Hi! We want a robot that vacuums and mops hard floors, for people in flats with pets and a few rugs who never want to touch a dirty mop. Another team is building the base station. It washes and wets the mops, so the robot carries no water. It charges at 20 V through two sprung contacts, one on each rear flank, 65° round from the tail and 40.5 mm above the floor. Plan for 200,000 a year. We want to sell it below 400 euros, so the build cost should be around 120.

It has to get under furniture with 120 mm of clearance, measure no more than 400 mm across the body and weigh under 5 kg. I need 3,000 Pa of suction, room for 350 ml of dust, and 90 minutes on a charge at 0.25 m/s or better. It should wipe at least 250 mm wide with no dry streak, pressing on the floor with at least 5 N in total, also where the floor dips by a couple of millimetres. Rugs must stay dry: there the mops have to end up at least 8 mm off the floor, without anyone taking them off.

It must get over 15 mm door sills, clean along skirting boards, find its way in the dark, stay off the stairs and be gentle when it bumps into furniture. People will be at home while it runs, so keep the fan's whine down. Emptying the dust, changing the mops and clearing hair must all work without tools. How you make it and who supplies it is up to you.

---

## What the floor and the furniture ask

I draw the robot on its back: z = 0 is the top of the turret and the floor is z = 105. The nose points to +y.

- **Height:** 17.5 mm of turret, 78.5 mm of body and 9 mm under the belly make 105 mm.
- **Weight:** I budget 4.35 kg, or 43 N.
- **Energy:** with all drives at their rating the robot draws 88 W, and a run averages half. A 14.4 V, 5.2 Ah pack holds 75 Wh, and 75 / 44 gives 1.7 hours.
- **Sills:** the lowest part of the nose must pass 15 mm, and the wheels must keep the floor while the belly rests on the sill.

## Layout: bin ahead, mops and battery behind

The bin fills the front, with the roller behind it. The wheels are near the middle, and the pads and battery are at the rear. A laser scanner sits in the turret, because a camera is blind in the dark.

| Choice | Taken | Alternative | Why it loses |
|---|---|---|---|
| Pad shape | Rounded triangles, 73 mm from centre to corner | Round pads, 67 mm radius, on the same 136 mm centres | They leave 2 mm dry in the middle |
| Pad drive | One motor, both spindles geared together | A gearmotor each | Swept circles overlap by 10 mm, so a slip makes the pads collide; a second motor also costs more |
| Pad lift | M4 screw | Solenoid | It must hold some 9 N with current over every rug; the screw locks itself |
| Wheels | Sprung arms | Fixed axles | They lose the floor on a sill |
| Battery | In the tail, y = −138 | In the nose, y = 100 | 0.42 kg moved 238 mm shifts the centre of gravity 23 mm forward, past the wheel axle; nothing then holds the pads down |

## Keeping the wheels on the floor

Each 70 mm wheel hangs on an arm, which a tension spring pulls out. Level riding is at 29.5°, where the arm meets its upper stop. From there the wheel can drop 24 mm.

The spring has a 1.2 mm wire, 17 coils and a rate of 3.33 N/mm. It pulls with 44.4 N at the ride angle. Levers of 15.2 and 47.9 mm turn that into 14.1 N at the tyre. Two 2 mm ribs in a V tie the gear housing to the pivot and keep the wheel upright.

The tyre's middle overhangs the first bearing by 5.1 mm, and the bearings are 19.1 mm apart. Half the robot's weight, 21 N, loads the first one with 21 × 24.2 / 19.1 = 27 N, which is little for a 686.

## Pads that press, lift and never collide

The gearbox slides on one 5 mm steel post. Its upper eye is a slot, so the gearbox rolls until both pads bear. Once the pads are down, the lift's slider runs on alone. The gearbox's weight, an estimated 4.1 N, and two soft springs then press the pads. At 0.113 N/mm and 11 mm of squeeze, the springs add 2 × 1.24 N, which makes 6.6 N. I stop there, because the tail can bear only about 7 N before the caster goes light.

## Torque and force at the geared drives

| Axis | Needed | Given |
|---|---|---|
| Wheel, 51:1 | Carpet drag of 20 % of the weight: 8.6 N × 35 mm / 2 = 0.15 N m | 0.33 N m rated, 0.6 peak, 80 rpm |
| Both mops, 27.6:1 | 6.6 N × friction of 1 × 45 mm = 0.30 N m | 0.6 N m rated, 180 rpm |
| Roller, 8:1 | An estimated 2.7 N × friction of 1 × 19.5 mm = 0.05 N m | 0.07 N m rated, 0.24 peak |
| Side brush, 51:1 | An assumed 0.3 N at 69 mm = 0.02 N m | 0.03 N m rated, 0.15 peak |
| Mop lift | 4.1 N + 2 × 2.6 N of spring = 9.3 N | 30 N rated, 80 peak |

## Dirt and air

The roller and its frame float together, and a rubber bellows joins the frame to the bin's well. The fan's 56 mm wheel runs at 22,000 rpm, or 64.5 m/s at the tips, for 3,000 Pa. It hangs on rubber grommets, and its exhaust duct has a foam lining. Side brushes sweep 42 mm beyond the body's edge.

## What gets moulded, cut and bought

At 200,000 a year, tools pay for themselves quickly. The 120 euro aim decides three more things. Both wheel modules are the same parts, with no left and right moulds. One step gear serves eight places in the wheel and brush drives. One motor turns both mops.

Mouldings get draft, even walls and rounded inside corners. Where a parting line must climb, it follows a leaning edge.

| Pieces | Material | Process |
|---|---|---|
| Chassis, bottom cover, top shell, lid, bumper, rear band, mop holders | PC-ABS | Injection moulded |
| Wheel arms, arm covers, hubs, lift bracket | PA6-GF30, for stiffness | Injection moulded |
| Mop case and lid | PBT-GF30, which doesn't swell over wet pads | Injection moulded |
| Gears, lift slider, latches | Acetal | Injection moulded |
| Roller frame, guard, ducts, bin lid | ABS | Injection moulded |
| Bin, button, windows | PC | Injection moulded |
| Tyres; brush arms | TPU | Moulded over hubs; over bristle tufts |
| Roller | TPE on aluminium 6063 tube | Sawn, overmoulded |
| Wheel axles; mop spindles | Stainless 303; 420, which a magnet holds | Turned, milled, ground |
| Charging contacts | Brass, nickel plated | Stamped |
| Gaskets, lining, felts, buffers | Foam, felt, rubber | Die cut |

Motors, blower, scanner, battery pack, filter, sensors, bearings, pins and screws are bought.

## Feeling stairs, rugs and furniture

Five infrared sensors watch for drops: one in the nose, two on the front flanks and two behind the wheels. An ultrasonic sensor near the nose finds carpet. The bumper gives 4 mm. Its switches trip after 1.5 mm, and rubber buffers touch after 2.2 mm.

## Twenty-nine leads to one board

The main board lies under the bin and is plugged from below; only the battery's plug goes in from the side. Every lead has its own socket. Most leads run under the deck and down through two windows beside the bin. The wheel arms, roller frame and mop gearbox get slack. The button cuts the drives' supply in hardware, without firmware.

## Building it and getting back in

Wheel modules, brush drives, roller unit and mop gearbox are built first. Fan, lift, scanner, gearbox and battery go into the chassis from above. Floor sensors, wheels, roller unit and board follow from below while the top is open. Then come the top shell, bumper and bottom cover, and last the roller, guard, brushes, pads and bin.

The owner lifts a magnetic lid to reach the bin, peels off the pads, and slides two latches to free the guard and roller. A battery change is a workshop job: bottom cover, bumper and top shell come off first. That can't stay so: from 18 February 2027 EU Regulation 2023/1542 wants most such batteries replaceable by the user, so the top needs a battery hatch.

## Check against the brief

| Target | Verdict |
|---|---|
| Under 120 mm high | Met: 105 level, about 107 with the pads pressing on the floor |
| Under 400 mm across the body | Met: 350, soft skirt included |
| Under 5 kg | Met: 4.35 |
| 3,000 Pa | Met by the blower's rating; at the roller, to be tested |
| 350 ml of dust | Open: 540 ml gross, less some 110 for slope, filter and fittings. About 355, too close to call met, lies below the rim of the wall round the inlet, which ends 7 mm under the lid; with a gap of 14 mm only about 290 would. Over the wall's front edge alone the air has 42 × 7 = 294 mm², against 290 in the bellows; whether crumbs and hair pass that gap, and whether a full bin spills back or smothers the filter, is to be tested. Dust up to the rim buries 15 of the filter's 20 mm, so a wall must shield it, and the bin must grow by what that takes. On its way to the filter the air also passes under the lid's middle rib, which ends only 1 mm above the level of the wall's rim: with dust lying level up to there, 90 × 1 = 90 mm² remain, and some 50 round the rib's ends. Before release this rib must get 3 mm shallower, which gives 90 × 4 = 360 |
| 90 minutes | 102 calculated; to be tested |
| 0.25 m/s | Met: 0.29 |
| 250 mm wiped, no streak | Met: 136 + 2 × 73 = 282, with overlapping sweeps |
| 5 N on the mops, also in dips | 6.6 calculated, 5.9 at the end of the travel, 3 mm lower; to be tested |
| Mops 8 mm off the floor | Met: 11 when level, with the wheel arms on their stops |
| 15 mm sills | The nose clears them at the full 4.35 kg: 105 − 85.8 = 19 at the soft skirt, with the wheel arms on their stops, where that weight puts them. Grip and torque are open, and to be tested: at the edge a wheel needs a grip of √(35² − 20²) / 20 = 1.4 and, under half the weight, 21 N × 28.7 mm = 0.60 N m, its whole peak. It needs deeper treads and a stronger drive |
| Skirting boards | Sweeping is to be tested. Driving straight, the pads stay 175 − 141 = 34 mm off the wall; turned toward it they reach 11 mm past the body, so the software must swing the tail |
| Darkness, stairs, gentle bumps, whine | To be tested |
| Station contacts | Met: charger for 20 V, 65° and 40.5 mm when level, with the wheel arms on their stops |
| No tools for owners | Met for bin, pads and roller; pulling the side brushes' snap caps by hand is to be tested. The caster's clip sits inside the body; to clear hair, its stem must pull out by hand |
| 200,000 a year | Met by the choice of processes |
| 120 euros | Not costed: a priced parts list must come before the tools; shared parts, moulded gears and the single mop motor serve it |

The wheel springs suit an estimated 3.7 kg. At the full 4.35 kg the arms rest on their upper stops, so these meet the arms at the ride angle and keep the nose at 19 mm. Stops that gave the wheels 2 mm more would let the nose sink by 4 to 5 mm, to just under 15. I don't take stronger springs instead, because they would lift the roller off the floor when the bin is empty and the pads are down.

Still open:

- With the pads down and the bin empty, the roller barely presses on the floor, with an estimated 0.3 N. Softer bellows or a spring on its frame must raise that.
- The board has a microcontroller and no application processor, so mapping must stay light. Whether a flat's map fits its memory has to be worked out.

design.py (build123d, millimetres) builds the pieces and their assembly, and ends with product, the parts list, where each made piece names the folder of its shop programs. Part 1 of 5:

FILE: design.py
"""Robot vacuum and mop, lying on its back.

z = 0 is the top of the turret, the nose points to +y, and the robot's left is +x.
Shells share the robot's centre as their origin; every moulded piece is drawn with its pull along z.
"""
import math
import random

from build123d import *


SIDES = (-1, 1)  # right, left
DRAFT = 0.6
WALL = 3
THIN = 1.8
FILLET, THIN_FILLET = WALL / 2, 0.8  # in the inside corners, half of the wall
SHUT_OFF = 6  # the lean of an edge along which a mould's parting climbs
PRESS, TIGHT, K5 = 0.06, 0.02, 0.006  # interference of a shaft or bearing in plastic, of a pin, and of a shaft in its bearing
SLIP = 0.03  # play of a bearing's standing ring in a lid that is pushed over it
LEAD_IN = 0.4

# Body
BODY_R = 175
TOP, DECK, DECK_IN = 17.5, 20, 23
BAND_TOP, RIM = 52, 75
FLOOR_IN, FLOOR = 76, 79
BELLY, BELLY_R, COVER_R, WING_R, WING_Z = 96, 147, 164, 172.5, 81
COVER_WALL = 2
RAMP_Y, RAMP_SLOPE = 129, 0.32
SHELL_END = -11
WING_END = ((131, -62.5), (155, -73))
FRONT_CENTRE = (0, -4.5)  # of the faces that the bumper closes up to
DECK_FRONT_R, FLOOR_FRONT_R = 169.5, 165.5
LID_R, LID_FRONT_R, LID_SEAM = 167, 160.7, -65
LID_GATE_X = 8  # lid and rear panel are gated in their seam, one on each side of the middle
TIE_Z = 33  # where chassis and top shell are screwed together
TIES = [(s * x, y) for x, y in ((34.3, -162.5), (140, -62), (88, 131)) for s in SIDES]
COVER_SCREWS = [(s * x, y, z) for x, y, z in ((81, 120, 90), (91.5, 58, 91), (143.5, -47.5, 85)) for s in SIDES]
COVER_TAB = (-105, -31, 79.2)
LID_MAGNETS = [(s * x, y) for x, y in ((105, -53), (97, 112)) for s in SIDES]
PANEL_SCREWS, PANEL_SEAT = [(-100, -116), (100, -116), (0, -162)], 26.5
LID_GRIP = (48, 157, 29)  # the hollow for the fingertips under the lid's front edge: width, rear, bottom
BULKHEADS = [([(68.5, -127), (102, -113), (110, -100), (110, -38)], 34), ([(110.2, -94), (133, -103)], 34), ([(84, -121), (90, -140)], 34),
             ([(-3, -13), (14, -36), (28, -46), (62, -46), (109.8, -64)], 48), ([(9, -28), (110, -28)], 48), ([(38, -13), (38, -45)], 48), ([(62, -13), (62, -45.8)], 48), ([(86, -13), (86, -54.7)], 48),
             ([(-140, -41), (-140, -88)], 34), ([(140, -41), (140, -79.5)], 34), ([(139, -79), (111, -79)], 34)]  # lines and their tops
BULKHEAD = 3.4
INNER_WALL = (160.7, 25, 60.5, 34)  # behind the band on the left, where it closes the speaker's room: radius, from, to, top
DECK_RIBS = ((26, 74, -115, -92), (-76, -51, -115, -68))  # boxes of ribs round the mop lift's stops
VENT_SLOTS = [(s * 67, 64) for s in SIDES]
APRON_Z, APRON_SLOTS = 86, [s * x for x in (58, 62.5, 67, 71.5) for s in SIDES]
LATCH_SCOOPS = [(s * 40, -8) for s in SIDES]

# Rear band; angles count from the tail
BAND_END, BAND_KNEE = -42, -53
BAND_IN, TONGUE_R = 171.7, 173.2
BAND_INSIDE = [(BAND_IN + 0.2, RIM + 1.9), (BAND_IN - 0.1, BAND_TOP)]
HOLE_ROWS, HOLE_PITCH, HOLE_FIRST, HOLE_COUNT = (57, 60.4, 63.8, 67.2, 70.6), 1.8, 9, 23
CONTACT_ANGLE, CONTACT_Z, CONTACT_R = 65, 64.5, 173.2
CONTACT_LENGTH, CONTACT_WIDTH, CONTACT_CORNER, CONTACT_SHEET = 42, 10, 3.8, 0.4
CONTACT_TAB, CONTACT_TAB_X, CONTACT_LEG = 5, 10, 5

# Turret and button
TURRET_R, TURRET_HEIGHT, TURRET_POST_R = 41, 9, 37
TURRET_POSTS = [(TURRET_POST_R * math.cos(math.radians(a)), TURRET_POST_R * math.sin(math.radians(a))) for a in (90, 210, 330)]
TURRET_POST, TURRET_SPIGOT, TURRET_TRAVEL = (6.8, 5.4), 4.4, 2  # the cap gives way to a blow from the front
YOKE_Z, TURRET_SPRING_X, TURRET_SPRING_Y, TURRET_FLAG = (24.6, 26.6), 36.7, (-7, 5), (26, 30.5)
TRIM_R = (41.7, 47)
SCANNER_R, SCANNER_HEAD_R, SCANNER_BULGE = 31.5, 31, (24, -34.5)
SCANNER_EARS, SCANNER_EAR_Z = [(0, 38), (37, -9), (-18, -33.5)], (36, 38)
BUTTON, BUTTON_R, BUTTON_TRAVEL = (0, -105), 10.5, 1.2
BUTTON_PAD = (4, 2)
BUTTON_BOARD_Z, BUTTON_BOARD, BUTTON_HOLES, BUTTON_SOCKET_X = 26.8, (44, 26, 1), [(-17.5, 0), (17.5, 0)], -13
BOARD_CENTRE, BOARD_Z, BOARD_THICKNESS, BOARD = (0, 95), 71, 1.6, (146, 72)  # in the bay under the bin, where all leads are plugged from below
BOARD_HOLES = [(s * x, y) for x, y in ((43, 22), (30, -28)) for s in SIDES]
LEAD_WINDOW = (81.9, 56.5, 90)  # on each side of that bay: outer edge, rear, front
SPEAKER_ANGLE, SPEAKER_FACE_R, SPEAKER_Z, SPEAKER = 42, 169, 64, (20, 5)  # behind the perforation
SPEAKER_EAR = (13.3, 3)

# Bumper
BUMPER_END, BUMPER_EDGE, BUMPER_LIP_R, BUMPER_WALL, BUMPER_TRAVEL = -6, 76, 165.2, 2.5, 4
STRIP_IN, STRIP_Z = 163, (79.4, 82.4)
STRIP_SCREW_R, STRIP_SCREW_ANGLES = 169.3, (7, 32, 57.7, 81.6, 98.4, 122.3, 148, 173)
STRIP_SCREW_SEAT = 81.1
SKIRT_FROM = 41
WINDOW_Z, FRONT_WINDOW, SIDE_WINDOW, SIDE_WINDOW_Y = 51, (36, 16), (26, 12), 36
BUMPER_SPRING_X, BUMPER_SPRING_Y, BUMPER_SPRING_Z = 60, (145.5, 159.5), 55
BUMPER_PEG, BUMPER_FLAG, BUMPER_BEAM_Y = (54, 147), (64, 144.5), 141  # the flags break the beams after 1.5
BUFFER, BUFFERS, BUFFER_Y, BUFFER_GAP = (10, 6), [(s * 38, 56) for s in SIDES], 157, 2.2  # rubber blocks take a blow before the pegs reach their stops

# Sensors: x, y, turn, height of the face
# Each has an ear for one screw, and a seat that locates it
EAR = 2
CLIFF, CLIFF_EAR = (24, 9, 13), (7.4, 7)  # the ear: beside the middle, behind the face
CLIFFS = [(0, 151, 180, 86.5), (-147, 68, 245, 82.5), (147, 68, -245, 82.5), (-154.5, -55, -70, 80.5), (154.5, -55, 70, 80.5)]
SONAR, SONAR_R, SONAR_Z, SONAR_EAR = (-38, 152), 7, (74, 85), (-10.5, 77)
FORK, FORK_EAR = (10, 5, 10), 8.3  # slotted optical switch
DROP_Z, TURRET_SWITCH_Z = 60.3, 39
EYE, EYE_EAR, FRONT_EYE_Y = (24, 12, 6), -15.3, 155  # infrared modules behind the windows
DOCK_EYE, DOCK_LENS_X = (-170.7, HOLE_ROWS[3]), 6.8  # two receivers, each right behind a hole of the band
PLUG_WAY = (8, 5.5)  # passes a sensor's plug

# Gears, all greased: module, teeth, profile shift
FINE = 0.6
PINION, STEP_WHEEL, OUTPUT_WHEEL = (FINE, 12, 0.3), (FINE, 42, -0.3), (FINE, 50, -0.3)
ROLLER_WHEEL, ROLLER_PINION, ROLLER_OUTPUT = (FINE, 48, -0.3), (FINE, 20, 0), (FINE, 40, 0)
TIMING_WHEEL, TIMING_PINION, IDLER, SPINDLE_WHEEL = (FINE, 80, 0), (0.8, 14, 0.3), (0.8, 24, -0.3), (0.8, 58, 0.3)
BACKLASH = 0.08  # of a module, off each tooth
WHEEL_FACE, PINION_FACE, MOTOR_PINION_FACE, STEP_WEB, TIMING_SUNK = 3.5, 6, 5, 1.8, 1.6

# Wheel module, in the wheel's frame: origin on the axle, x to the nose, y to the floor, z along the axle
TRACK, PIVOT, ARM_TILT = 261, (46, 76), 4.7
TYRE_R, TYRE_WIDTH, TREAD_BLOCKS, HUB_R = 35, 24, 18, 29.5
ARM_PIVOT, ARM_RIDE, ARM_SWING = (43, -22), 29.5, 29.5  # the stops hold the robot level at the ride angle under its full weight
ARM_MOTOR = (11.7, -47.5)
ARM_PLATE, ARM_SEAM, ARM_OUT = (12.6, 14.4), 21.5, 28
ARM_SCREWS = [(-17.5, -13), (17.5, -13), (-2.5, -46)]
ARM_HOOK, ARM_TIP, ARM_LEVER, ARM_STOP_Z = (57, -28.5), (63, -31.3), 3, 68.9
ARM_RIB, ARM_RIBS = 2, [(163, 7.2, 23, 10.6), (226, 9.6, 26, 17)]  # from the pivot: a rib's angle, start and end, and the end of its gusset on the tyre's side
ARM_GEAR_Z, DRUM_FLOOR, FIRST_PIN_Z, SECOND_PIN_Z = 14.9, 7.6, 13.2, 4.8
AXLE_ENDS, AXLE_D, AXLE_FLAT = (-7.2, 26.2), 6, 2.3
AXLE_THREAD, HUB_SCREW_SEAT = (3, 0.5, 7.5, 9.5), -9.1  # diameter, pitch, tapped and drilled depth
AXLE_BEARING_Z = (2.6, 22.2)
HOOD, HOOD_ROOF_END, HOOD_LEAD_Y = (-19.5, 29.5, -39.5, 51), 18, 49.9
BAY_HALF, BAY_END, HOOK_BAR_Z = 5.5, 71, (25, 30)  # the spring's hook passes between the bar and the deck
SADDLE_GUSSET = (-8.6, -6.2, 43, 10)  # props the saddle that takes the spring's pull: its sides, its tip, its height

# Side brushes
BRUSH, BRUSH_TURN = (116.3, 90.6), (171, 38)
BRUSH_ARMS, BRUSH_RISE = (0, 135), 20
DISH_R, DISH_SEAT, DISH_Z = 43, 17.5, 85.5
BRUSH_HUB_Z, BRUSH_NECK_Z, BRUSH_TOP_Z = 86, 88.4, 92.6
BRUSH_SQUARE, BRUSH_POST, BRUSH_GATE_R, CAP_CATCH_Z = 5.4, 8.4, 6.3, 84
SIDE_LID_Z, SIDE_SEAM, SIDE_FLOOR = 51.6, 53.4, 72
SIDE_EARS = [(10, 26.5), (10, -26.5), (30, 22)]
SIDE_GEAR_Z = 65.3

# Roller module
ROLLER, ROLLER_R, ROLLER_X, ROLLER_CORE_R, ROLLER_WALL = (26, 82), 19.5, (-83, 90), 11, 1
VANES, VANE_TWIST = 6, 55
CHAMBER_R, CHAMBER_FRONT, CHAMBER_X, IDLE_X = 20, 46.2, (-95.2, 90.6), (-89.7, -83.6)
FRAME_TOP, GUARD_TOP, GUARD_X, GUARD_Y = 92.5, 98, (-96.6, 94.5), (-5, 50)
MOUTH = (-84, 90.5, 10.4, 41.2)
OPENING = [(-98, -8), (112.5, -8), (112.5, 45), (95, 54), (-88, 54), (-98, 48.8)]
FLOAT_PIVOT, FLOAT_SWING, FLOAT_ARM_X = (66, 86), 8.2, (78.5, 82)
FLOAT_STOP = (-11, 82)
THROAT_X, THROAT, THROAT_LINE = 24, (40, 11), 109  # the throat's axis is the line y + z = THROAT_LINE
FRAME_SLOPE, WELL_SLOPE = -27, 1.5  # y - z on the chamber's and the bin well's slanted faces
ROLLER_MOTOR = (-18, -31)  # from the roller's axis
ROLLER_CASE_X, ROLLER_SCREWS = (91, 105.3), [(-25.5, -9), (14.5, -15), (1, -36)]
ROLLER_STUB, ROLLER_LEAD_HOLE = 6.5, (56, -6)
LATCH_Y, LATCH_TRAVEL, LATCH_SPRING_X, LATCH_SPRING_Z, LATCH_GUIDE_X = 0.5, 3.2, 22, 90.2, 12
GUARD_RIBS, GUARD_HOOKS, GUARD_TABS, GUARD_FELTS = (-46, 3.5, 53), (-62, 62), (-70, 70), [(-74, 2.4), (81, 2.4)]
SCRAPER_Y, SCRAPER_Z = 8.2, (96.6, 99.2)  # the vanes reach a hard floor at 5 degrees of the float, the scraper at 5.8
ROLLER_WELLS = [(-97.3, 53.8, 60.2), (-25.8, 47, 46.3), (48.2, 33.8, 34.3)]  # right end, front, ceiling
ROLLER_ROOF = 2.3

# Bin, fan and battery
WELL_HALF, WELL_REAR, WELL_R, WELL_FLOOR = 76.3, 49.3, 152, 63.5
BIN_TOP, BIN_WALL, BIN_GAP, BIN_GATE = 22, 1.5, 1, (0, 100)
BIN_HOOK_Y, BIN_LEDGE_Z, CHIMNEY = (93, 120), 34, (42, 70.5, 29)  # the chimney: width, front, top, below which 350 ml of dust fit
BIN_SEAL = (1.5, 1)  # foam between lid and rim: free, squeezed
OUTLET, DUCT_WALL, DUCT_FLOOR, FAN_INLET = (-69.5, -13, 24.6, 41.5), 1.5, 36.6, 20
FILTER, PLEATS, FILTER_GAP = (64, 30, 20), 22, 1.5
FAN, FAN_R, FAN_Z, FAN_WHEEL_R = (-58.5, -28.5), 33, (38, 57.5), 28  # 64 m/s at the tips, for 3000 Pa
FAN_EAR_R, FAN_EAR_ANGLES, FAN_EAR_Z, FAN_MOUNT = 38.5, (65, 150, 320), (45, 47), (8, 5.4, 1.5)  # a rubber mount: flange, waist, a flange's thickness
SNOUT_ANGLE, SNOUT = 214, (40, -9, 13, 9)  # length, its two sides, height
EXHAUST_TOP, EXHAUST_WALL, EXHAUST_LINING, EXHAUST_GATE, EXHAUST_SCREWS = 35.5, 2, 6, (-121, -80), [(-121, -95), (-88, -137)]
LINING_GAP = 25  # the duct stays bare so far ahead of the snout's mouth
# The battery lies in the tail, so that the robot leans on its pads and its caster
BATTERY, BATTERY_AT, BATTERY_CORNER, BATTERY_PAD = (133, 37, 37), (0, -137.7, 25), 9, (110, 18, 3)

# Mops
MOP, MOP_TURN = (68, -90.5), 7
LIFT, LIFT_TO_FLOOR = 15, 12  # the rest of the travel follows hollows in the floor, and pads that are wet or worn
PAD_LOBE, PAD_CORNER_R, BOSS_LOBE, BOSS_CORNER_R = 43.3, 29.7, 15, 8.5
RECESS_R = 76
HOLDER_Z, BOSS_Z, BACKING, PILE_Z = (82, 84), 91, 4, 94
HOOK_COIN, HOOK_COIN_R = (22, 0.8), 46
MOP_LID_Z, MOP_SEAM, MOP_FLOOR, MOP_UNDER, MOP_CASE_R = 44.5, 46.5, 59, 61, (25.3, 27.3)
TIMING_X, TIMING_Z, TIMING_PIN_Z, IDLER_STUD, SPINDLE_GEAR_Z = 24, 47.2, (43.5, 61.5), 6, (51.7, 57.7)
MOP_MOTOR_ANGLE = 55
MOP_SCREWS = [(-50, -22.5), (50, -22.5), (-50, 22.5), (-14.5, 29.4), (14.5, 29.4), (-95.3, 11), (95.3, 11)]
# One greased steel post in the middle guides the gearbox by two eyes 25 apart, and the screw lifts 14 beside it. The upper eye is a slot,
# so that the gearbox rolls until both pads bear. The towers at its ends carry the springs and keep it from turning.
GUIDE_Y, GUIDE, GUIDE_Z, GUIDE_EYES, GUIDE_ROLL = 21, (5, 55), 22.5, ((25.5, 29.5), (50.5, 54.5)), 1
TOWER_X, TOWER_D, TOWER_TOP, TOWER_EYE = 101, 5.8, 27.5, 7.1
LIFT_Y, LIFT_SEAT, LIFT_PITCH, LIFT_EARS = 35, (50, 51.6), 0.7, [(s * 13, 4) for s in SIDES]
SLIDER, SLIDER_Z, LIFT_SWITCH_Y = (13, 10), (28.5, 33.5), 15.5
SPINDLE_ENDS, SPINDLE_D, SPINDLE_FLAT, HOLDER_MOUTH = (41.5, 86), 8, 3.1, 72.8

# Caster and nose rollers
CASTER, CASTER_R, CASTER_SEAT, CASTER_TRAIL, CASTER_AXLE_Z = (0, -152), 18, 79.5, 7.5, 95
CASTER_WHEEL = (10, 15)
CASTER_SOCKET_Z, STEM_D, STEM_LENGTH, STEM_HEAD, STEM_GROOVE = 66, 4, 20, (6.6, 1.2), (3.2, 17.7, 18.35)  # the clip leaves the caster 0.5 of end play
NOSE_ROLLERS, NOSE_ROLLER_Z, NOSE_ROLLER = [(s * 61, 128) for s in SIDES], 92.7, (4.5, 9)

# Motors: diameter, length, boss, shaft, shaft's end, the angle of the lead; then their screws' thread, pitch and spacing
MOTORS = {"wheel": (24.4, 30, 6.4, 2, 12.6, -20), "brush": (24.4, 18.4, 6.4, 2, 8.6, 90), "roller": (27.7, 38, 10, 2.3, 14, 90), "mop": (36, 19, 6.4, 2, 7.2, 20)}
MOUNTS = {"wheel": (3, 0.5, 17), "brush": (2, 0.4, 17), "roller": (2.5, 0.45, 16), "mop": (3, 0.5, 17)}
MOTOR_FLAT, MOTOR_TAPPED = 0.4, 4  # depths

# Springs: wire, outside diameter, active coils, free length, fitted length
# The wheel's has no initial tension; its lengths count from bar to lever, and its hooks reach on round the bar and into the eye
SPRINGS = {"wheel": (1.2, 8.4, 17, 30, 35.5), "mop": (0.5, 8.4, 10, 42, 19), "bumper": (0.45, 6.5, 6, 18, 14), "latch": (0.4, 4, 26, 54, 44), "button": (0.7, 12, 2, 10.5, 7.5),
           "turret": (0.4, 4, 8, 14, 12)}

# Thread-forming screws: pilot, clearance, boss
SMALL, LARGE = (1.75, 2.5, 5), (2.3, 3.2, 6.2)


# ---------------------------------------------------------------- sketches and features

def polar(r, angle, centre=(0, 0)):
    return centre[0] + r * math.cos(math.radians(angle)), centre[1] + r * math.sin(math.radians(angle))


def bearing_to(a, b):
    return math.degrees(math.atan2(b[1] - a[1], b[0] - a[0]))


def rect(x0, x1, y0, y1, r=0):
    with BuildSketch() as sketch:
        with Locations(((x0 + x1) / 2, (y0 + y1) / 2)):
            Rectangle(abs(x1 - x0), abs(y1 - y0))
        if r:
            fillet(sketch.vertices(), r)
    return sketch.sketch


def oblong(length, width, r=0, at=(0, 0), turn=0):
    return Pos(*at) * Rot(0, 0, turn) * rect(-length / 2, length / 2, -width / 2, width / 2, r)


def disc(r, *centres):
    with BuildSketch() as sketch:
        with Locations(*[tuple(c[:2]) for c in centres or [(0, 0)]]):
            Circle(r)
    return sketch.sketch


def poly(*corners):
    """A polygon; a third number rounds that corner."""
    points = [c[:2] for c in corners]
    turning = sum(a[0] * b[1] - a[1] * b[0] for a, b in zip(points, points[1:] + points[:1]))
    with BuildSketch() as sketch:
        Polygon(*(points if turning > 0 else points[::-1]), align=None)
        for x, y, r in (c for c in corners if len(c) == 3):
            fillet(sketch.vertices().sort_by_distance((x, y, 0))[0], r)
    return sketch.sketch


def hull(*circles):
    """A band drawn round circles (x, y, r), which are listed anticlockwise."""
    pairs = list(zip(circles, circles[1:] + circles[:1]))
    normals = [bearing_to(a, b) - math.degrees(math.acos((a[2] - b[2]) / math.dist(a[:2], b[:2]))) for a, b in pairs]
    with BuildSketch() as sketch:
        with BuildLine():
            for (a, b), start, end in zip(pairs, normals, normals[1:] + normals[:1]):
                Line(polar(a[2], start, a), polar(b[2], start, b))
                ThreePointArc(*[polar(b[2], start + (end - start) % 360 * f, b) for f in (0, 0.5, 1)])
        make_face()
    return sketch.sketch


def slot(length, width, at=(0, 0), turn=0):
    with BuildSketch() as sketch:
        with Locations(at):
            SlotOverall(length, width, rotation=turn)
    return sketch.sketch


def wall_along(points, thickness):
    """A wall's outline along a line of points, with round bends."""
    a, *bends, b = points
    if not bends:
        return slot(math.dist(a, b) + thickness, thickness, ((a[0] + b[0]) / 2, (a[1] + b[1]) / 2), bearing_to(a, b))
    with BuildSketch() as sketch:
        with BuildLine():
            FilletPolyline(*points, radius=thickness)
            offset(amount=thickness / 2)
        make_face()
    return sketch.sketch


def trilobe(lobe, r):
    """A rounded triangle of constant width: corners of radius r, centred lobe from the middle."""
    with BuildSketch() as sketch:
        with BuildLine():
            for a in (0, 120, 240):
                ThreePointArc(*[polar(r, a + b, polar(lobe, a)) for b in (-30, 0, 30)])
                ThreePointArc(*[polar(r + lobe * math.sqrt(3), a + b, polar(lobe, a + 240)) for b in (30, 60, 90)])
        make_face()
    return sketch.sketch


def hexagon(across_flats):
    return poly(*[polar(across_flats / math.sqrt(3), 60 * k) for k in range(6)])


def dee(d, flat):
    """A shaft's section with one flat, toward +x."""
    return disc(d / 2) & rect(-d, flat, -d, d)


def tight_dee(d, flat):
    return d - PRESS, flat - PRESS / 2


def teeth(gear):
    """The outline of a 20 degree involute gear, with a tooth on +x."""
    module, count, shift = gear
    pitch, pressure = module * count / 2, math.radians(20)
    base, tip, root = pitch * math.cos(pressure), pitch + module * (1 + shift), pitch - module * (1.25 - shift)
    involute = lambda a: math.tan(a) - a
    half = lambda r: math.degrees((math.pi / 2 + 2 * shift * math.tan(pressure) - BACKLASH) / count + involute(pressure) - involute(math.acos(min(base / r, 1))))
    flank = (max(base, root), (max(base, root) + tip) / 2, tip)
    edges = []
    for a in (360 * k / count for k in range(count)):
        up, down = [polar(r, a - half(r)) for r in flank], [polar(r, a + half(r)) for r in flank[::-1]]
        edges += [Edge.make_three_point_arc(*up), Edge.make_line(up[2], down[0]), Edge.make_three_point_arc(*down)]
        gap = [down[2], polar(flank[0], a + 360 / count - half(flank[0]))]
        if root < base:
            gap[1:1] = [polar(root, a + half(base)), polar(root, a + 360 / count - half(base))]
        edges += [Edge.make_line(p, q) for p, q in zip(gap, gap[1:])]
    return Face(Wire(edges))


def prism(sketch, z0, z1, draft=DRAFT, end=0):
    """The sketch, drawn at z0 and extruded to z1; it narrows by the draft, and end is the radius of its far edge."""
    solids = []
    for face in sketch.faces():
        solid = extrude(face if face.normal_at().Z > 0 else -face, abs(z1 - z0), taper=draft, mode=Mode.PRIVATE).solid()
        if end:
            solid = solid.fillet(end, solid.edges().group_by(Axis.Z)[-1])
        solids.append(Pos(0, 0, z0) * (solid if z1 > z0 else solid.mirror(Plane.XY)))
    return solids


def pad(sketch, z0, z1, draft=DRAFT, on=Plane.XY, mode=Mode.ADD, end=0):
    add([on * solid for solid in prism(sketch, z0, z1, draft, end)], mode=mode)


def pocket(sketch, z0, z1, draft=DRAFT, on=Plane.XY, end=0):
    pad(sketch, z0, z1, draft, on, Mode.SUBTRACT, end)


def inside_corners(builder):
    """The edges in which two faces of the part meet in a sharp inside corner."""
    sides = {}
    for face in builder.part.faces():
        for edge in face.edges():
            sides.setdefault(edge, []).append((face.normal_at(edge @ 0.5), edge % 0.5))
    return ShapeList(edge for edge, ((normal, along), *others) in sides.items() if others and normal.cross(along).dot(others[0][0]) > 0.1)


def roots(builder, z):
    """The inside corners at the height z, where walls stand on a floor."""
    return inside_corners(builder).filter_by_position(Axis.Z, z - 0.01, z + 0.01)


def uprights(builder):
    """The inside corners between two walls."""
    return inside_corners(builder).filter_by(lambda edge: abs((edge % 0.5).Z) > 0.9)


def revolved(*profile):
    """A profile of (r, z) corners, revolved about z."""
    return revolve(Plane.XZ * poly(*profile), Axis.Z, mode=Mode.PRIVATE).solid()


def spin(*profile, at=((0, 0),), mode=Mode.ADD):
    solid = revolved(*profile)
    add([Pos(*place[:2]) * solid for place in at], mode=mode)


def bosses(places, d, root, tip, draft=DRAFT, mode=Mode.ADD):
    """Round bosses, d across at the tip."""
    spin((0, root), (d / 2 + abs(tip - root) * math.tan(math.radians(draft)), root), (d / 2, tip), (0, tip), at=places, mode=mode)


def lead_in(places, d, mouth, bottom, depth=LEAD_IN):
    """The chamfer at the mouth of a bore."""
    deep = mouth + math.copysign(depth, bottom - mouth)
    spin((0, mouth), (d / 2 + LEAD_IN, mouth), (d / 2 + LEAD_IN - depth, deep), (0, deep), at=places, mode=Mode.SUBTRACT)


def holes(places, d, mouth, bottom, draft=0):
    bosses(places, d, mouth, bottom, draft, Mode.SUBTRACT)


def bores(places, d, mouth, bottom, draft=0):
    """Holes that take a pin, shaft or bearing."""
    holes(places, d, mouth, bottom, draft)
    lead_in(places, d, mouth, bottom)


def dee_bore(d, flat, mouth, bottom, draft=0):
    pocket(dee(d, flat), mouth, bottom, draft)
    lead_in(ORIGIN, d, mouth, bottom, LEAD_IN + d / 2 - flat + 0.1)


def ring(r0, r1, z0, z1, at=((0, 0),), mode=Mode.ADD):
    spin((r0, z0), (r1, z0), (r1, z1), (r0, z1), at=at, mode=mode)


def moved(points, by):
    return [(x + by[0], y + by[1]) for x, y in points]


def centres(a, b):
    """The centre distance of two gears."""
    return a[0] * ((a[1] + b[1]) / 2 + a[2] + b[2])


def third_corner(a, from_a, b, from_b):
    """The place at those distances from a and b, to the left of the line from a to b."""
    span = math.dist(a, b)
    return polar(from_a, bearing_to(a, b) + math.degrees(math.acos((from_a ** 2 + span ** 2 - from_b ** 2) / (2 * from_a * span))), a)


def swung(point, centre, angle):
    return polar(math.dist(point, centre), bearing_to(centre, point) + angle, centre)


def mesh(at, turn, gear, other_at, other, near=0):
    """The turn at which the other gear's teeth fall into this one's gaps."""
    line, pitch = bearing_to(at, other_at), 360 / other[1]
    angle = line + 180 + pitch / 2 - (turn - line) * gear[1] / other[1]
    return angle + pitch * round((near - angle) / pitch)


# ---------------------------------------------------------------- places that follow from the sizes

ORIGIN = [(0, 0)]
STEP_CENTRES, OUTPUT_CENTRES = centres(PINION, STEP_WHEEL), centres(PINION, OUTPUT_WHEEL)
ARM_SECOND = (0, -OUTPUT_CENTRES)
ARM_FIRST = third_corner(ARM_SECOND, STEP_CENTRES, ARM_MOTOR, STEP_CENTRES)
ARM_MOTOR_TURN = bearing_to(ARM_MOTOR, ARM_FIRST)
WHEEL_X = [s * TRACK / 2 for s in SIDES]
AXLE, HOOK, *ARM_CORNERS = [swung(point, PIVOT, ARM_TILT) for point in moved([(0, 0), ARM_HOOK, *ARM_SCREWS], (PIVOT[0] - ARM_PIVOT[0], PIVOT[1] - ARM_PIVOT[1]))]
WHEELS = [Plane((x, *AXLE), x_dir=(0, *polar(1, ARM_TILT)), z_dir=(1, 0, 0)) for x in WHEEL_X]
SIDE_FIRST = polar(OUTPUT_CENTRES, math.degrees(math.asin(STEP_CENTRES / 2 / OUTPUT_CENTRES)))
SIDE_SECOND = (SIDE_FIRST[0], -SIDE_FIRST[1])
SIDE_MOTOR = (SIDE_FIRST[0] - STEP_CENTRES * math.cos(math.radians(30)), 0)
SIDE_BOXES = [Pos(s * BRUSH[0], BRUSH[1]) * Rot(0, 0, 90 + 90 * s) for s in SIDES]
ROLLER_STEP = third_corner((0, 0), centres(ROLLER_PINION, ROLLER_OUTPUT), ROLLER_MOTOR, centres(PINION, ROLLER_WHEEL))
ROLLER_MOTOR_TURN = bearing_to(ROLLER_MOTOR, ROLLER_STEP) + 90
ROLLER_END = Plane((0, *ROLLER), x_dir=(0, 1, 0), z_dir=(1, 0, 0))
MOP_CENTRE = (0, MOP[1])
SPINDLES, TIMERS, TOWERS = [[(s * x, 0) for s in SIDES] for x in (MOP[0], TIMING_X, TOWER_X)]
RIGHT_IDLER = third_corner(TIMERS[0], centres(TIMING_PINION, IDLER), SPINDLES[0], centres(IDLER, SPINDLE_WHEEL))
IDLERS = [RIGHT_IDLER, (-RIGHT_IDLER[0], RIGHT_IDLER[1])]
GUIDE_AT, LIFT_AT = (0, MOP[1] + GUIDE_Y), (0, MOP[1] + LIFT_Y)
HOOK_COINS = [polar(HOOK_COIN_R, a) for a in (0, 120, 240)]
MOP_MOTOR = polar(centres(PINION, TIMING_WHEEL), MOP_MOTOR_ANGLE, TIMERS[1])
STRIP_SCREWS = [polar(STRIP_SCREW_R, a) for a in STRIP_SCREW_ANGLES]
WELL_UNDER = WELL_FLOOR + WALL
CONTACTS = [Plane((*polar(CONTACT_R, a), CONTACT_Z), x_dir=(*polar(1, a + 90), 0), z_dir=(*polar(1, a), 0)) for a in (-90 + s * CONTACT_ANGLE for s in SIDES)]
ALONG_Y = Plane((0, 0, 0), x_dir=(1, 0, 0), z_dir=(0, -1, 0))  # a sketch in x and z; its own z is -y
FAN_EARS = [polar(FAN_EAR_R, a) for a in FAN_EAR_ANGLES]
SNOUT_AT = Pos(*FAN) * Rot(0, 0, SNOUT_ANGLE)
SPEAKER_AT = Rot(0, 0, SPEAKER_ANGLE) * Pos(0, -SPEAKER_FACE_R, SPEAKER_Z) * Rot(-90, 0, 0)
CLIFFS_AT = [Pos(x, y, face) * Rot(0, 0, turn) for x, y, turn, face in CLIFFS]
EYES_AT = [Plane(place, x_dir=along, z_dir=out).location for place, along, out in (  # front, right flank, tail
    ((0, FRONT_EYE_Y + EYE[2], WINDOW_Z), (1, 0, 0), (0, 1, 0)), ((WHEEL_X[0] + HOOD[0] - WALL - EYE[2] + 0.2, SIDE_WINDOW_Y, WINDOW_Z), (0, 1, 0), (-1, 0, 0)), ((0, *DOCK_EYE), (-1, 0, 0), (0, -1, 0)))]
DROPS_AT = [Pos(x, BAY_END - 0.25 - FORK[1] / 2, DROP_Z) * Rot(0, 0, 90 + 90 * s) for s, x in zip(SIDES, WHEEL_X)]
BUMPS_AT = [Pos(s * BUMPER_FLAG[0], BUMPER_BEAM_Y, WELL_UNDER) * Rot(0, 0, 90 - 90 * s) for s in SIDES]
TURRET_SWITCH_AT = Pos(TURRET_FLAG[0], TURRET_FLAG[1] - 1.5 - TURRET_TRAVEL / 2, TURRET_SWITCH_Z) * Rot(180, 0, 0)
# Where the sensors' screws bear; z points from the ear to the head
CLIFF_SCREWS = [place * Pos(0, CLIFF_EAR[0], EAR - CLIFF_EAR[1]) for place in CLIFFS_AT]
SONAR_SCREW = Pos(SONAR[0], SONAR[1] + SONAR_EAR[0], SONAR_EAR[1] + EAR)
EYE_SCREWS = [place * Pos(EYE_EAR, EYE[1] / 2, -3.5) * Rot(-90, 0, 0) for place in EYES_AT]
FORK_SCREWS = [place * Pos(FORK_EAR, 0, EAR) for place in (*DROPS_AT, *BUMPS_AT, TURRET_SWITCH_AT)]
SPEAKER_SCREW = SPEAKER_AT * Pos(SPEAKER_EAR[0], EAR / 2, SPEAKER_EAR[1]) * Rot(-90, 0, 0)
SENSOR_SCREWS = [*CLIFF_SCREWS, SONAR_SCREW, *EYE_SCREWS, *FORK_SCREWS, SPEAKER_SCREW]


def motor_screws(name, centre, turn):
    return [polar(MOUNTS[name][2] / 2, turn + a, centre) for a in (0, 180)]


def slope_plane(offset):
    """The plane y - z = offset, with its origin on the throat's axis and its normal toward the bin."""
    return Plane((THROAT_X, (THROAT_LINE + offset) / 2, (THROAT_LINE - offset) / 2), x_dir=(1, 0, 0), z_dir=(0, 1, -1))


def well_outline(grow=0):
    """The bin well from above."""
    outline = disc(WELL_R + grow) & rect(-WELL_HALF - grow, WELL_HALF + grow, WELL_REAR - grow, BODY_R)
    with BuildSketch() as sketch:
        add(outline)
        fillet(sketch.vertices(), 4 + grow)
    return sketch.sketch


def cliff_outline(cliff, grow=0):
    return oblong(CLIFF[0] + 2 * grow, CLIFF[1] + 2 * grow, 1.5 + grow, cliff[:2], cliff[2])


def under_ear(screw, depth=0):
    """x, y and z on the axis of a sensor's screw, so far below the ear."""
    return tuple((screw * Pos(0, 0, -EAR - depth)).position)


def battery_section(grow=0):
    """The pack, seen from its end."""
    (_, width, height), (_, y, z) = BATTERY, BATTERY_AT
    return oblong(width + 2 * grow, height + 2 * grow, BATTERY_CORNER + grow, (y, z + height / 2))


# ---------------------------------------------------------------- shells

def bin_room(grow, top, bottom, r=0):
    """The bin's outline from top to bottom, with its slanted lower rear face; r is the radius of their edges."""
    offset = WELL_SLOPE - grow * math.sqrt(2)
    with BuildPart() as room:
        pad(well_outline(grow), top, bottom)
        split(bisect_by=slope_plane(offset), keep=Keep.TOP)
        if r:
            fillet(room.faces().filter_by(lambda face: face.normal_at().Z > 0.5).edges(), r)
    return room.part


def arm_flank():
    """The plane that the gear housing's back reaches when its wheel is pushed right in."""
    rear, _, top = [swung(corner, PIVOT, ARM_SWING) for corner in ARM_CORNERS]
    normal = bearing_to(rear, top) - 90
    return Plane((0, *polar(4.77, normal, rear)), z_dir=(0, *polar(1, normal)))


def hood_outline(x):
    return rect(x + HOOD[0] - WALL, x + HOOD[1] + WALL, HOOD[2] - WALL, HOOD[3] + WALL, 6)

def make_chassis():
    (length, width, height), (_, pack_y, pack_z) = BATTERY, BATTERY_AT
    rear, front = pack_y - width / 2, pack_y + width / 2
    ears = [tuple((box * Pos(*ear)).position) for box in SIDE_BOXES for ear in SIDE_EARS]
    low_roof, middle_roof = [ceiling - ROLLER_ROOF for _, _, ceiling in ROLLER_WELLS[:2]]
    fan_ears, fan_seat, towers = moved(FAN_EARS, FAN), FAN_EAR_Z[1] + FAN_MOUNT[2], moved(TOWERS, MOP_CENTRE)
    on_floor = [(SCANNER_EARS[2:], FLOOR_IN, SCANNER_EAR_Z[1]), (moved(LIFT_EARS, LIFT_AT), FLOOR_IN, LIFT_SEAT[1]), (EXHAUST_SCREWS, FLOOR_IN, EXHAUST_TOP + EXHAUST_WALL)]
    on_wells = [(moved(BOARD_HOLES, BOARD_CENTRE), WELL_UNDER, BOARD_Z), (SCANNER_EARS[:2], middle_roof, SCANNER_EAR_Z[1])]
    with BuildPart() as chassis:
        # Floor, and the outsides of the wells
        pad(disc(BODY_R + WALL), FLOOR_IN, FLOOR, 0)
        pad(well_outline(WALL), FLOOR, DECK_IN + 0.2)
        for x in WHEEL_X:
            pad(hood_outline(x), FLOOR, DECK_IN + 0.2)
            pad(rect(x - BAY_HALF - 2.5, x + BAY_HALF + 2.5, 45, BAY_END + 2, 3), FLOOR, DECK_IN + 0.2)
        for (right, ahead, ceiling), wall in zip(ROLLER_WELLS, (7, 2.2, 2.2)):
            pad(rect(right - wall, 116, -14.5, ahead + 2.2, 4.7), FLOOR, ceiling - ROLLER_ROOF, end=FILLET + ROLLER_ROOF)
        fillet(inside_corners(chassis) - roots(chassis, FLOOR_IN), FILLET + 0.1)

        # Bulkheads and ribs, which stiffen the tail round the mops, and the battery's box, with a way under it for a lead
        r, start, end, top = INNER_WALL
        with BuildPart():
            bosses(TIES, 9, FLOOR, TIE_Z)
            pad((disc(r + WALL / 2) - disc(r - WALL / 2)) & poly((0, 0), polar(2 * r, start - 90), polar(2 * r, end - 90)), FLOOR_IN, top)
            for outline, top in BULKHEADS:
                pad(wall_along(outline, BULKHEAD), FLOOR_IN, top)
            for y0, y1 in ((rear - 1.8, pack_y - 5), (pack_y + 5, front + 0.6)):
                pad(Sketch([rect(x - 1.2, x + 1.2, y0, y1) for x in (-55, -25, 25, 55)]), FLOOR_IN, pack_z + height - 4.5)
            for s, top in zip(SIDES, (36, INNER_WALL[3])):
                for y0, y1 in ((rear + 2.5, pack_y - 2), (pack_y + 5, front - 2)):
                    pad(rect(s * (length / 2 + 0.1), s * (length / 2 + 0.1 + WALL), y0, y1), FLOOR_IN, top)
                pad(rect(s * 23.8, s * 60, rear - 0.1 - 2.6, rear - 0.1), FLOOR_IN, 36)
        fillet(uprights(chassis), FILLET + 0.1)

        # What else stands on the floor, and the fillet round all of it
        with BuildPart():
            pad((disc(FAN_R - 2, FAN) - disc(FAN_R - 2 - WALL, FAN)) & rect(-100, 0, -100, -12), FLOOR_IN, FAN_Z[1] + 1.5)  # shuts in the fan motor's noise
            bosses(ears, 5.8, FLOOR_IN, SIDE_SEAM + THIN)
            bosses(fan_ears[2:], LARGE[2], FLOOR_IN, fan_seat)
            bosses(towers, TOWER_D, FLOOR_IN, TOWER_TOP)  # for the mop lift's springs
            for places, root, tip in on_floor:
                bosses(places, SMALL[2], root, tip)
        fillet(roots(chassis, FLOOR_IN), FILLET)

        # The battery's bed and the floor's edge
        with BuildPart(mode=Mode.SUBTRACT):
            pad(disc(BODY_R + 2 * WALL) - disc(FLOOR_FRONT_R, FRONT_CENTRE) - [cliff_outline(c, 1.9) for c in CLIFFS[1:3]] - (disc(171) & rect(-200, 200, -200, SHELL_END - 1)), FLOOR, FLOOR_IN - 2 * FILLET, 0)
            pocket(hood_outline(WHEEL_X[1]), FLOOR, DECK_IN + 0.2)
            bosses(TIES[-2:], 9, FLOOR, TIE_Z, mode=Mode.SUBTRACT)
            pad(battery_section(), -length / 2, length / 2, 0, on=Plane.YZ)

        with BuildPart():
            # The rear half has a rim with a groove for the band
            spin((164, FLOOR_IN), (170, FLOOR_IN, THIN / 4), (170.1, 73.6), (171.4, 73.6), (171.5, RIM + 2, 0.3), (173.4, RIM + 2, 0.3), (173.4, RIM), (BODY_R, RIM), (BODY_R, FLOOR, 2.4), (164, FLOOR))
            pad(rect(-200, 200, -200, SHELL_END), FLOOR, 70, mode=Mode.INTERSECT)
            # Outsides of the sensors' wells, the shelf ahead of the bin, and the wall that closes the exhaust duct under the fan's snout
            for s, x in zip(SIDES, WHEEL_X):
                pad(rect(x, x - s * 13.8, BAY_END - 7.2, BAY_END + 1.7, 2), FLOOR, DROP_Z - 6.5)
            for cliff, screw in zip(CLIFFS[1:], CLIFF_SCREWS[1:]):
                pad(cliff_outline(cliff, 1.9) + disc(4.6, under_ear(screw)), FLOOR_IN, cliff[3] - CLIFF[2] - THIN)
            for x, _, _, face in CLIFFS[1:3]:
                pad(oblong(6, 2.5, 0, (x + math.copysign(1, x), HOOD[3] + 3.6)), FLOOR_IN, face - CLIFF[2] - THIN)
            bosses([(s * 145.5, -61.5) for s in SIDES], 6, FLOOR_IN, CLIFFS[3][3] - CLIFF[2] - THIN)  # ties the rear sensors' wells to the bosses beside them
            pad(disc(165) & rect(-WELL_HALF + 1.2, WELL_HALF - 1.2, 129, 170), WELL_FLOOR, WELL_UNDER, 0)
            pad(SNOUT_AT * rect(SNOUT[0] - 4, SNOUT[0] - 1.5, SNOUT[1], SNOUT[2]), FLOOR_IN, FAN_Z[0] + SNOUT[3] + 0.5)
        fillet(roots(chassis, WELL_FLOOR), FILLET)

        # Bin well, with the notch for the fan duct
        with BuildPart(mode=Mode.SUBTRACT):
            add(bin_room(0, DECK_IN, WELL_FLOOR, FILLET))
            bosses([BIN_GATE], 6, WELL_FLOOR, WELL_FLOOR + 0.5, 0)  # clears the bin's gate
            pad(rect(OUTLET[0] - DUCT_WALL - 0.25, OUTLET[1] + DUCT_WALL + 0.25, 45.5, 53), DECK_IN, OUTLET[3] + DUCT_WALL)
            pad(oblong(*PLUG_WAY, 1, (23, 159)), WELL_UNDER, WELL_FLOOR - FILLET)

        # Roller well, throat and the main board's bay, open to the floor
        with BuildPart(mode=Mode.SUBTRACT):
            pad(rect(ROLLER_WELLS[1][0] + 0.5, WELL_HALF - 0.4, 44, 66), WELL_UNDER, 47)
            pad(rect(-WELL_HALF + 0.4, 0, WELL_REAR + 0.3, 66), WELL_UNDER, 47)
            split(bisect_by=slope_plane(WELL_SLOPE - 3.5), keep=Keep.BOTTOM)
            for right, ahead, ceiling in ROLLER_WELLS:
                pad(rect(right, 108.8, -12.3, ahead, 2.2), FLOOR, ceiling, end=FILLET)
            pad(rect(-WELL_HALF, WELL_HALF, 40, 185), FLOOR, WELL_UNDER, end=FILLET)
            pad(rect(-WELL_HALF - 1.5, WELL_HALF + 1.5, 130, 185), FLOOR, WELL_UNDER, SHUT_OFF)
            pad(oblong(*THROAT, 3), 1, -4, 2, on=slope_plane(WELL_SLOPE))
            for s in SIDES:
                pad(rect(s * 70, s * LEAD_WINDOW[0], LEAD_WINDOW[1], LEAD_WINDOW[2] + 1.5, 2), FLOOR, WELL_UNDER, SHUT_OFF)
            bosses([ROLLER_LEAD_HOLE], 10, 31, 36)  # way for the roller motor's plug

        # Wheel hoods, each with its pivot saddles, spring bay and stops. Their fronts are open to the top, and over the saddles the draft runs the other way
        saddle_top, flare = PIVOT[1] - 4.5, 0.55
        lean = (saddle_top - DECK_IN) * math.tan(math.radians(SHUT_OFF))
        with BuildPart(mode=Mode.SUBTRACT):
            for x in WHEEL_X:
                pad(rect(x + HOOD[0] - flare, x + HOOD[1] + flare, 0, HOOD[3] + flare, 4 + flare) + rect(x - BAY_HALF - flare, x + BAY_HALF + flare, 45, BAY_END), DECK_IN, saddle_top)
            pad(poly((HOOD_ROOF_END, DECK_IN), (HOOD_ROOF_END + 2 * lean, saddle_top), (54.7, saddle_top), (54.7 + lean, DECK_IN)), -BODY_R, BODY_R, 0, on=Plane.YZ, mode=Mode.INTERSECT)
            for x in WHEEL_X:
                pad(rect(x + HOOD[0], x + HOOD[1], *HOOD[2:], 4), FLOOR, DECK_IN + 2.2, end=FILLET)
                pad(rect(x - BAY_HALF, x + BAY_HALF, 45, BAY_END, 1), FLOOR, DECK_IN)
                pad(rect(x - 23, x - 12.5, HOOD[3] - 5, HOOD[3] + 5), DECK_IN, 36)  # way for the wheel motor's lead
                pad(rect(x - 3, x + 3, BAY_END - 2, BAY_END + 4), DECK_IN, 29)  # way for the drop switch's lead
        with BuildPart():
            pad(Sketch([rect(x + 16, x + 18.8, -10, 8) for x in WHEEL_X]), DECK_IN + 2, 46)
            split(bisect_by=arm_flank(), keep=Keep.TOP)
            with BuildPart():
                u0, u1, tip, rise = SADDLE_GUSSET
                pad(Sketch([rect(x + u0, x + u1, tip - 1, HOOD[3] + 1) for x in WHEEL_X]), saddle_top, saddle_top - rise)
                split(bisect_by=Plane((0, tip, saddle_top), z_dir=(0, rise, HOOD[3] + 1 - tip)), keep=Keep.TOP)
            for x in WHEEL_X:
                for u0, u1 in ((-10, -ARM_LEVER / 2 - 0.3), (ARM_PLATE[1] + 0.3, 22.5)):
                    pad(rect(x + u0, x + u1, PIVOT[0] - 4.5, HOOD[3] + 0.5), saddle_top, FLOOR)
                    pocket(rect(x + u0 + 1.3, x + u1 - 1.3, PIVOT[0] + 3.4, HOOD[3] - 0.05), FLOOR, PIVOT[1] - 2.5)
                pocket(rect(x - 8, x + 20.4, PIVOT[0] - 2.1, PIVOT[0] + 2.1), FLOOR, PIVOT[1] - 2)
                pad(rect(x - 6.5, x + 6.5, HOOK[0] - 1.25, HOOK[0] + 1.25), *HOOK_BAR_Z, 0)
                pad(rect(x - 6, x + 6, 52.5, 55), ARM_STOP_Z, ARM_STOP_Z - 8)

        # Seats for the sensors and the bumper
        spring_y, ways = BUMPER_SPRING_Y[0], [(s * BUMPER_PEG[0], BUMPER_PEG[1] - BUMPER_TRAVEL / 2) for s in SIDES]
        behind = lambda x: math.sqrt((WELL_R + 1.2) ** 2 - x ** 2)  # in the bin well's front wall
        front_screw, side_screw, dock_screw = EYE_SCREWS
        with BuildPart():
            pad(cliff_outline(CLIFFS[0], 1.9), WELL_UNDER, FLOOR)
            bosses([SONAR], 2 * SONAR_R + 3.4, WELL_UNDER, FLOOR)
            pad(rect(-12, 12, DOCK_EYE[0] + 2, DOCK_EYE[0] + EYE[2] + 2), FLOOR_IN, DOCK_EYE[1] + EYE[1] / 2)
            pad(rect(-10, 10, DOCK_EYE[0] + EYE[2], DOCK_EYE[0] + EYE[2] + 1.9), DOCK_EYE[1] + EYE[1] / 2, DOCK_EYE[1])
            pad(Rot(0, 0, SPEAKER_ANGLE) * rect(-6, 6, SPEAKER[1] - SPEAKER_FACE_R - 0.1, SPEAKER[1] - SPEAKER_FACE_R + 2.1), FLOOR_IN, SPEAKER_Z - 5)
            pad(rect(-13, 13, WELL_R + 0.2, FRONT_EYE_Y + 0.1), WELL_FLOOR, WINDOW_Z - 7)
            for screw, root in ((CLIFF_SCREWS[0], WELL_UNDER), (SONAR_SCREW, WELL_UNDER), (front_screw, WELL_FLOOR), (side_screw, FLOOR_IN), (dock_screw, FLOOR_IN), (SPEAKER_SCREW, FLOOR_IN)):
                bosses([under_ear(screw)], SMALL[2] + 0.6 * (root == WELL_UNDER), root, under_ear(screw)[2])
            for screw, wall in ((front_screw, (EYE_EAR, WELL_R + 1)), (side_screw, (WHEEL_X[0] + HOOD[0] - 1, SIDE_WINDOW_Y + EYE_EAR))):
                pad(hull((*under_ear(screw)[:2], 1.2), (*wall, 1.1)), WELL_FLOOR if screw is front_screw else FLOOR_IN, under_ear(screw)[2])
            for place, screw in zip(BUMPS_AT, FORK_SCREWS[2:]):
                bosses([under_ear(screw)], SMALL[2], WELL_FLOOR, WELL_UNDER - 6.5)
                pad(Sketch([rect(-4, 4, s * (FORK[1] / 2 + 0.1), s * (FORK[1] / 2 + 1.6)) for s in SIDES]), 0, EAR, on=place)
            pad(rect(-4, FORK_EAR + 2.8, -4.1, 4.1, 1), TURRET_SWITCH_Z + 2.3 - ROLLER_WELLS[1][2], EAR, on=TURRET_SWITCH_AT)
            for x, way in zip((s * BUMPER_SPRING_X for s in SIDES), ways):
                for u, end, top in ((-4.4, 5, -3), (0, 0.1, -3.5), (0, 5, 3.3), (4.4, 5, -3)):
                    pad(rect(x + u - 0.9, x + u + 0.9, behind(x + u), spring_y + end), WELL_FLOOR, BUMPER_SPRING_Z + top)
                pad(oblong(8.2, 7.6 + BUMPER_TRAVEL, 1.5, way), WELL_UNDER, FLOOR - 0.5)
            for x, z in BUFFERS:
                webs = [rect(x + u - 0.9, x + u + 0.9, behind(x + u), BUFFER_Y - 1) for u in (-3.5, 3.5)]
                pad(rect(x - 6, x + 6, BUFFER_Y - 2.3, BUFFER_Y + 0.08) + webs, WELL_FLOOR, z - 6)
        with BuildPart(mode=Mode.SUBTRACT):
            for cliff, screw in zip(CLIFFS, CLIFF_SCREWS):
                pad(cliff_outline(cliff, 0.2), FLOOR, cliff[3] - CLIFF[2])
                pad(hull((*under_ear(screw)[:2], 2.8), (*cliff[:2], 2.9)), FLOOR + 1, under_ear(screw)[2])
            for cliff in CLIFFS[1:]:
                pad(oblong(*PLUG_WAY, 1, cliff[:2], cliff[2]), cliff[3] - CLIFF[2], 63)
            pad(cliff_outline(CLIFFS[0], -1.4), CLIFFS[0][3] - CLIFF[2], WELL_UNDER)
            pad(rect(5, 9, 143, 150), FLOOR, WELL_UNDER)
            bosses([SONAR], 2 * SONAR_R + 0.1, FLOOR, SONAR_Z[0])
            bosses([SONAR], 2 * SONAR_R - 2, SONAR_Z[0], WELL_UNDER)
            pad(oblong(5.6, 8, 0, (SONAR[0], SONAR[1] - SONAR_R - 1)), FLOOR, SONAR_EAR[1])
            pad(oblong(8, 4, 0, (SONAR[0] + SONAR_R, SONAR[1])), FLOOR, WELL_UNDER)
            for place in DROPS_AT:
                pad(rect(4, FORK_EAR + 3.5, -FORK[1] / 2 - 0.3, FORK[1] / 2 + 0.3), FLOOR - DROP_Z, 0, on=place)
            pad(rect(-6, FORK_EAR + 4, -FORK[1] / 2 - 0.1, FORK[1] / 2 + 0.1), EAR, 0, on=TURRET_SWITCH_AT)
            pad(rect(-2.2, FORK_EAR - 2.8, -2.3, 2.3), 0, -5, on=TURRET_SWITCH_AT)
            for screw in SENSOR_SCREWS:
                bosses([under_ear(screw)], SMALL[0], under_ear(screw)[2], under_ear(screw, 5.2)[2], 0)
            for way in ways:
                pad(oblong(4.7, 4.03 + BUMPER_TRAVEL, 0, way), FLOOR - 0.5, WELL_UNDER)

        tab_x, tab_y, tab_seat = COVER_TAB
        post_seat = GUIDE_EYES[1][1] + LIFT
        with BuildPart():
            # Caster mound, which runs out to the rim, and socket
            pad(hull((*CASTER, 25), (0, -BODY_R, 23)), FLOOR, 82.3, 55)
            spin((0, 83), (CASTER_R + 0.7, 83), (CASTER_R + 0.6, CASTER_SEAT - 0.3), (5, CASTER_SEAT - 0.3), (5, CASTER_SEAT), (0, CASTER_SEAT), at=[CASTER], mode=Mode.SUBTRACT)
            spin((0, FLOOR), (172.6, FLOOR), (171.9, 83), (0, 83), mode=Mode.INTERSECT)
            bosses([CASTER], 8.6, FLOOR_IN, CASTER_SOCKET_Z)
            # Screw bosses, the roller frame's saddles and the seat of the mop lift's post
            for x, y, seat in COVER_SCREWS:
                bosses([(x, y)], LARGE[2], FLOOR, seat - 2)
            pad(hull((tab_x, tab_y, 3.4), (tab_x + 3.4, tab_y, 3.3)), DECK_IN + 2, tab_seat - 2, 0.3)
            for s in SIDES:
                x0, x1 = s * (FLOAT_ARM_X[1] + 0.3), s * (FLOAT_ARM_X[1] + 4.3)
                pad(rect(x0, x1, FLOAT_PIVOT[0] - 4.8, FLOAT_PIVOT[0] + 4.8), FLOOR, FLOAT_PIVOT[1] + 2.3)
                pocket(rect(x0 - s, x1 + s, FLOAT_PIVOT[0] - 2.3, FLOAT_PIVOT[0] + 2.3), FLOAT_PIVOT[1] + 2.3, FLOAT_PIVOT[1] - 2.1)
            bosses(fan_ears[:2], LARGE[2], low_roof + FILLET, fan_seat)
            for places, root, tip in on_wells:
                bosses(places, SMALL[2], root, tip)
            bosses([GUIDE_AT], 8, FLOOR_IN, post_seat)

        cored = (hull((*CASTER, 23), (0, -BODY_R, 21.5)) & disc(169.6) & rect(-30, 30, -BODY_R, CASTER[1] - 7)) - disc(CASTER_R + 2.2, CASTER) - disc(3, under_ear(dock_screw))
        with BuildPart(mode=Mode.SUBTRACT):
            # The screws' holes
            bosses(TIES, 6.2, FLOOR, TIE_Z + 2)
            bosses(TIES, LARGE[1], TIE_Z + 2, TIE_Z, 0)
            for x, y, seat in (*COVER_SCREWS, COVER_TAB):
                bosses([(x, y)], LARGE[0], seat - 2, min(seat - 10.5, FLOOR - 1), 0)
            bosses([COVER_TAB], 3.8, DECK_IN, tab_seat - 12)
            bosses(ears, LARGE[0], SIDE_SEAM + THIN, SIDE_SEAM + 10, 0)
            bosses(ears[:-1], 3, FLOOR, SIDE_SEAM + 11.5)
            bosses(fan_ears[-1:], 3, FLOOR, fan_seat + 10.2)
            bosses(ears[-1:], LARGE[0] - 0.3, SIDE_SEAM + 10, FLOOR_IN)
            bosses([(s * BRUSH[0], BRUSH[1]) for s in SIDES], 12.8, FLOOR_IN, FLOOR, 0)
            bosses(fan_ears, LARGE[0], fan_seat, fan_seat + 8.7, 0)
            for places, root, tip in on_floor + on_wells:
                bosses(places, SMALL[0], tip, tip + math.copysign(5.6, root - tip), 0)
            # Mop lift: ways for the gearbox, and the holes of the springs' towers
            bosses(moved(SPINDLES, MOP_CENTRE), 22.4, FLOOR_IN, FLOOR, 0)
            bosses(moved(TIMERS, MOP_CENTRE), 11, FLOOR_IN, FLOOR_IN + 1.7)
            bosses(towers, LARGE[0], TOWER_TOP, TOWER_TOP + 9.5, 0)
            bosses(towers, 3, FLOOR, TOWER_TOP + 16)
            # The caster mound is cored from above
            pad(Sketch([face for face in cored.faces() if face.area > 4]), FLOOR_IN, FLOOR - 0.3, 0)
            bosses([under_ear(dock_screw)], SMALL[0] - 0.1, 68, FLOOR + 1, 0)
            # Bores for the mop lift's post and the caster's stem
            for place, d, mouth, bottom in ((GUIDE_AT, GUIDE[0] - PRESS, post_seat, GUIDE_Z + GUIDE[1]), (CASTER, 4.2, CASTER_SEAT, CASTER_SOCKET_Z)):
                spin((0, mouth), (d / 2 + LEAD_IN, mouth), (d / 2, mouth + math.copysign(LEAD_IN, bottom - mouth)), (d / 2, bottom), (0, bottom), at=[place])
    return chassis.part


def belly(inset):
    """The bottom cover's outside, or with inset its inside."""
    top, root = BELLY - inset, FLOOR + 0.1 - 2 * bool(inset)
    with BuildPart() as form:
        spin((0, root), (WING_R + 1 - 2 * inset, root), (WING_R + 1 - 2 * inset, WING_Z - inset), (170 - 0.3 * inset, WING_Z - inset), (BELLY_R - 0.3 * inset, top, 14 - inset), (0, top))
        # The nose ramps up to climb thresholds
        pocket(poly((RAMP_Y - 30, top + 0.5), (RAMP_Y - 0.5 / RAMP_SLOPE, top + 0.5), (180, top - (180 - RAMP_Y) * RAMP_SLOPE), (180, 100), (RAMP_Y - 30, 100)), -150, 150, 0, on=Plane.YZ)
        # Dishes round the side brushes
        spin((0, DISH_Z - inset), (DISH_SEAT + 0.2 * inset, DISH_Z - inset), (DISH_R - 7 + 0.4 * inset, top - 4.5, 25), (DISH_R + 1 + 0.6 * inset, top + 0.5), (0, top + 0.5),
             at=[(s * BRUSH[0], BRUSH[1]) for s in SIDES], mode=Mode.SUBTRACT)
        # Funnels of the flank cliff sensors
        for cliff in CLIFFS[1:]:
            loft([Plane.XY.offset(cliff[3] + z - inset) * cliff_outline(cliff, grow + inset) for z, grow in ((0.2, 0.7), (16.2, 11.9))], mode=Mode.SUBTRACT)
        # Recesses for the mops, and the ends of the wings
        with BuildSketch(mode=Mode.PRIVATE) as recess:
            with Locations(*moved(SPINDLES, MOP_CENTRE)):
                Circle(RECESS_R + 1 + inset)
            fillet(recess.vertices().sort_by_distance((0, 0, 0))[0], 11 - inset)
        pocket(recess.sketch, BELLY + 1, FLOOR - 3, 4)
        for s in SIDES:
            (x0, y0), (x1, y1) = WING_END
            pocket(poly((s * x0, y0 + inset), (s * (2 * x1 - x0), 2 * y1 - y0 + inset), (s * 180, -190), (-s * 5, -190), (-s * 5, -100)), BELLY + 1, FLOOR - 3, 2)
    return form.part


def wheel_opening(x):
    return poly((x - 13, -38, 1), (x + 15.4, -38, 1), (x + 15.4, -21), (x + 26, -21), (x + 29.3, -18), (x + 29.3, 27, 1), (x + 15.4, 27), (x + 15.4, 39, 1), (x - 13, 39, 1))
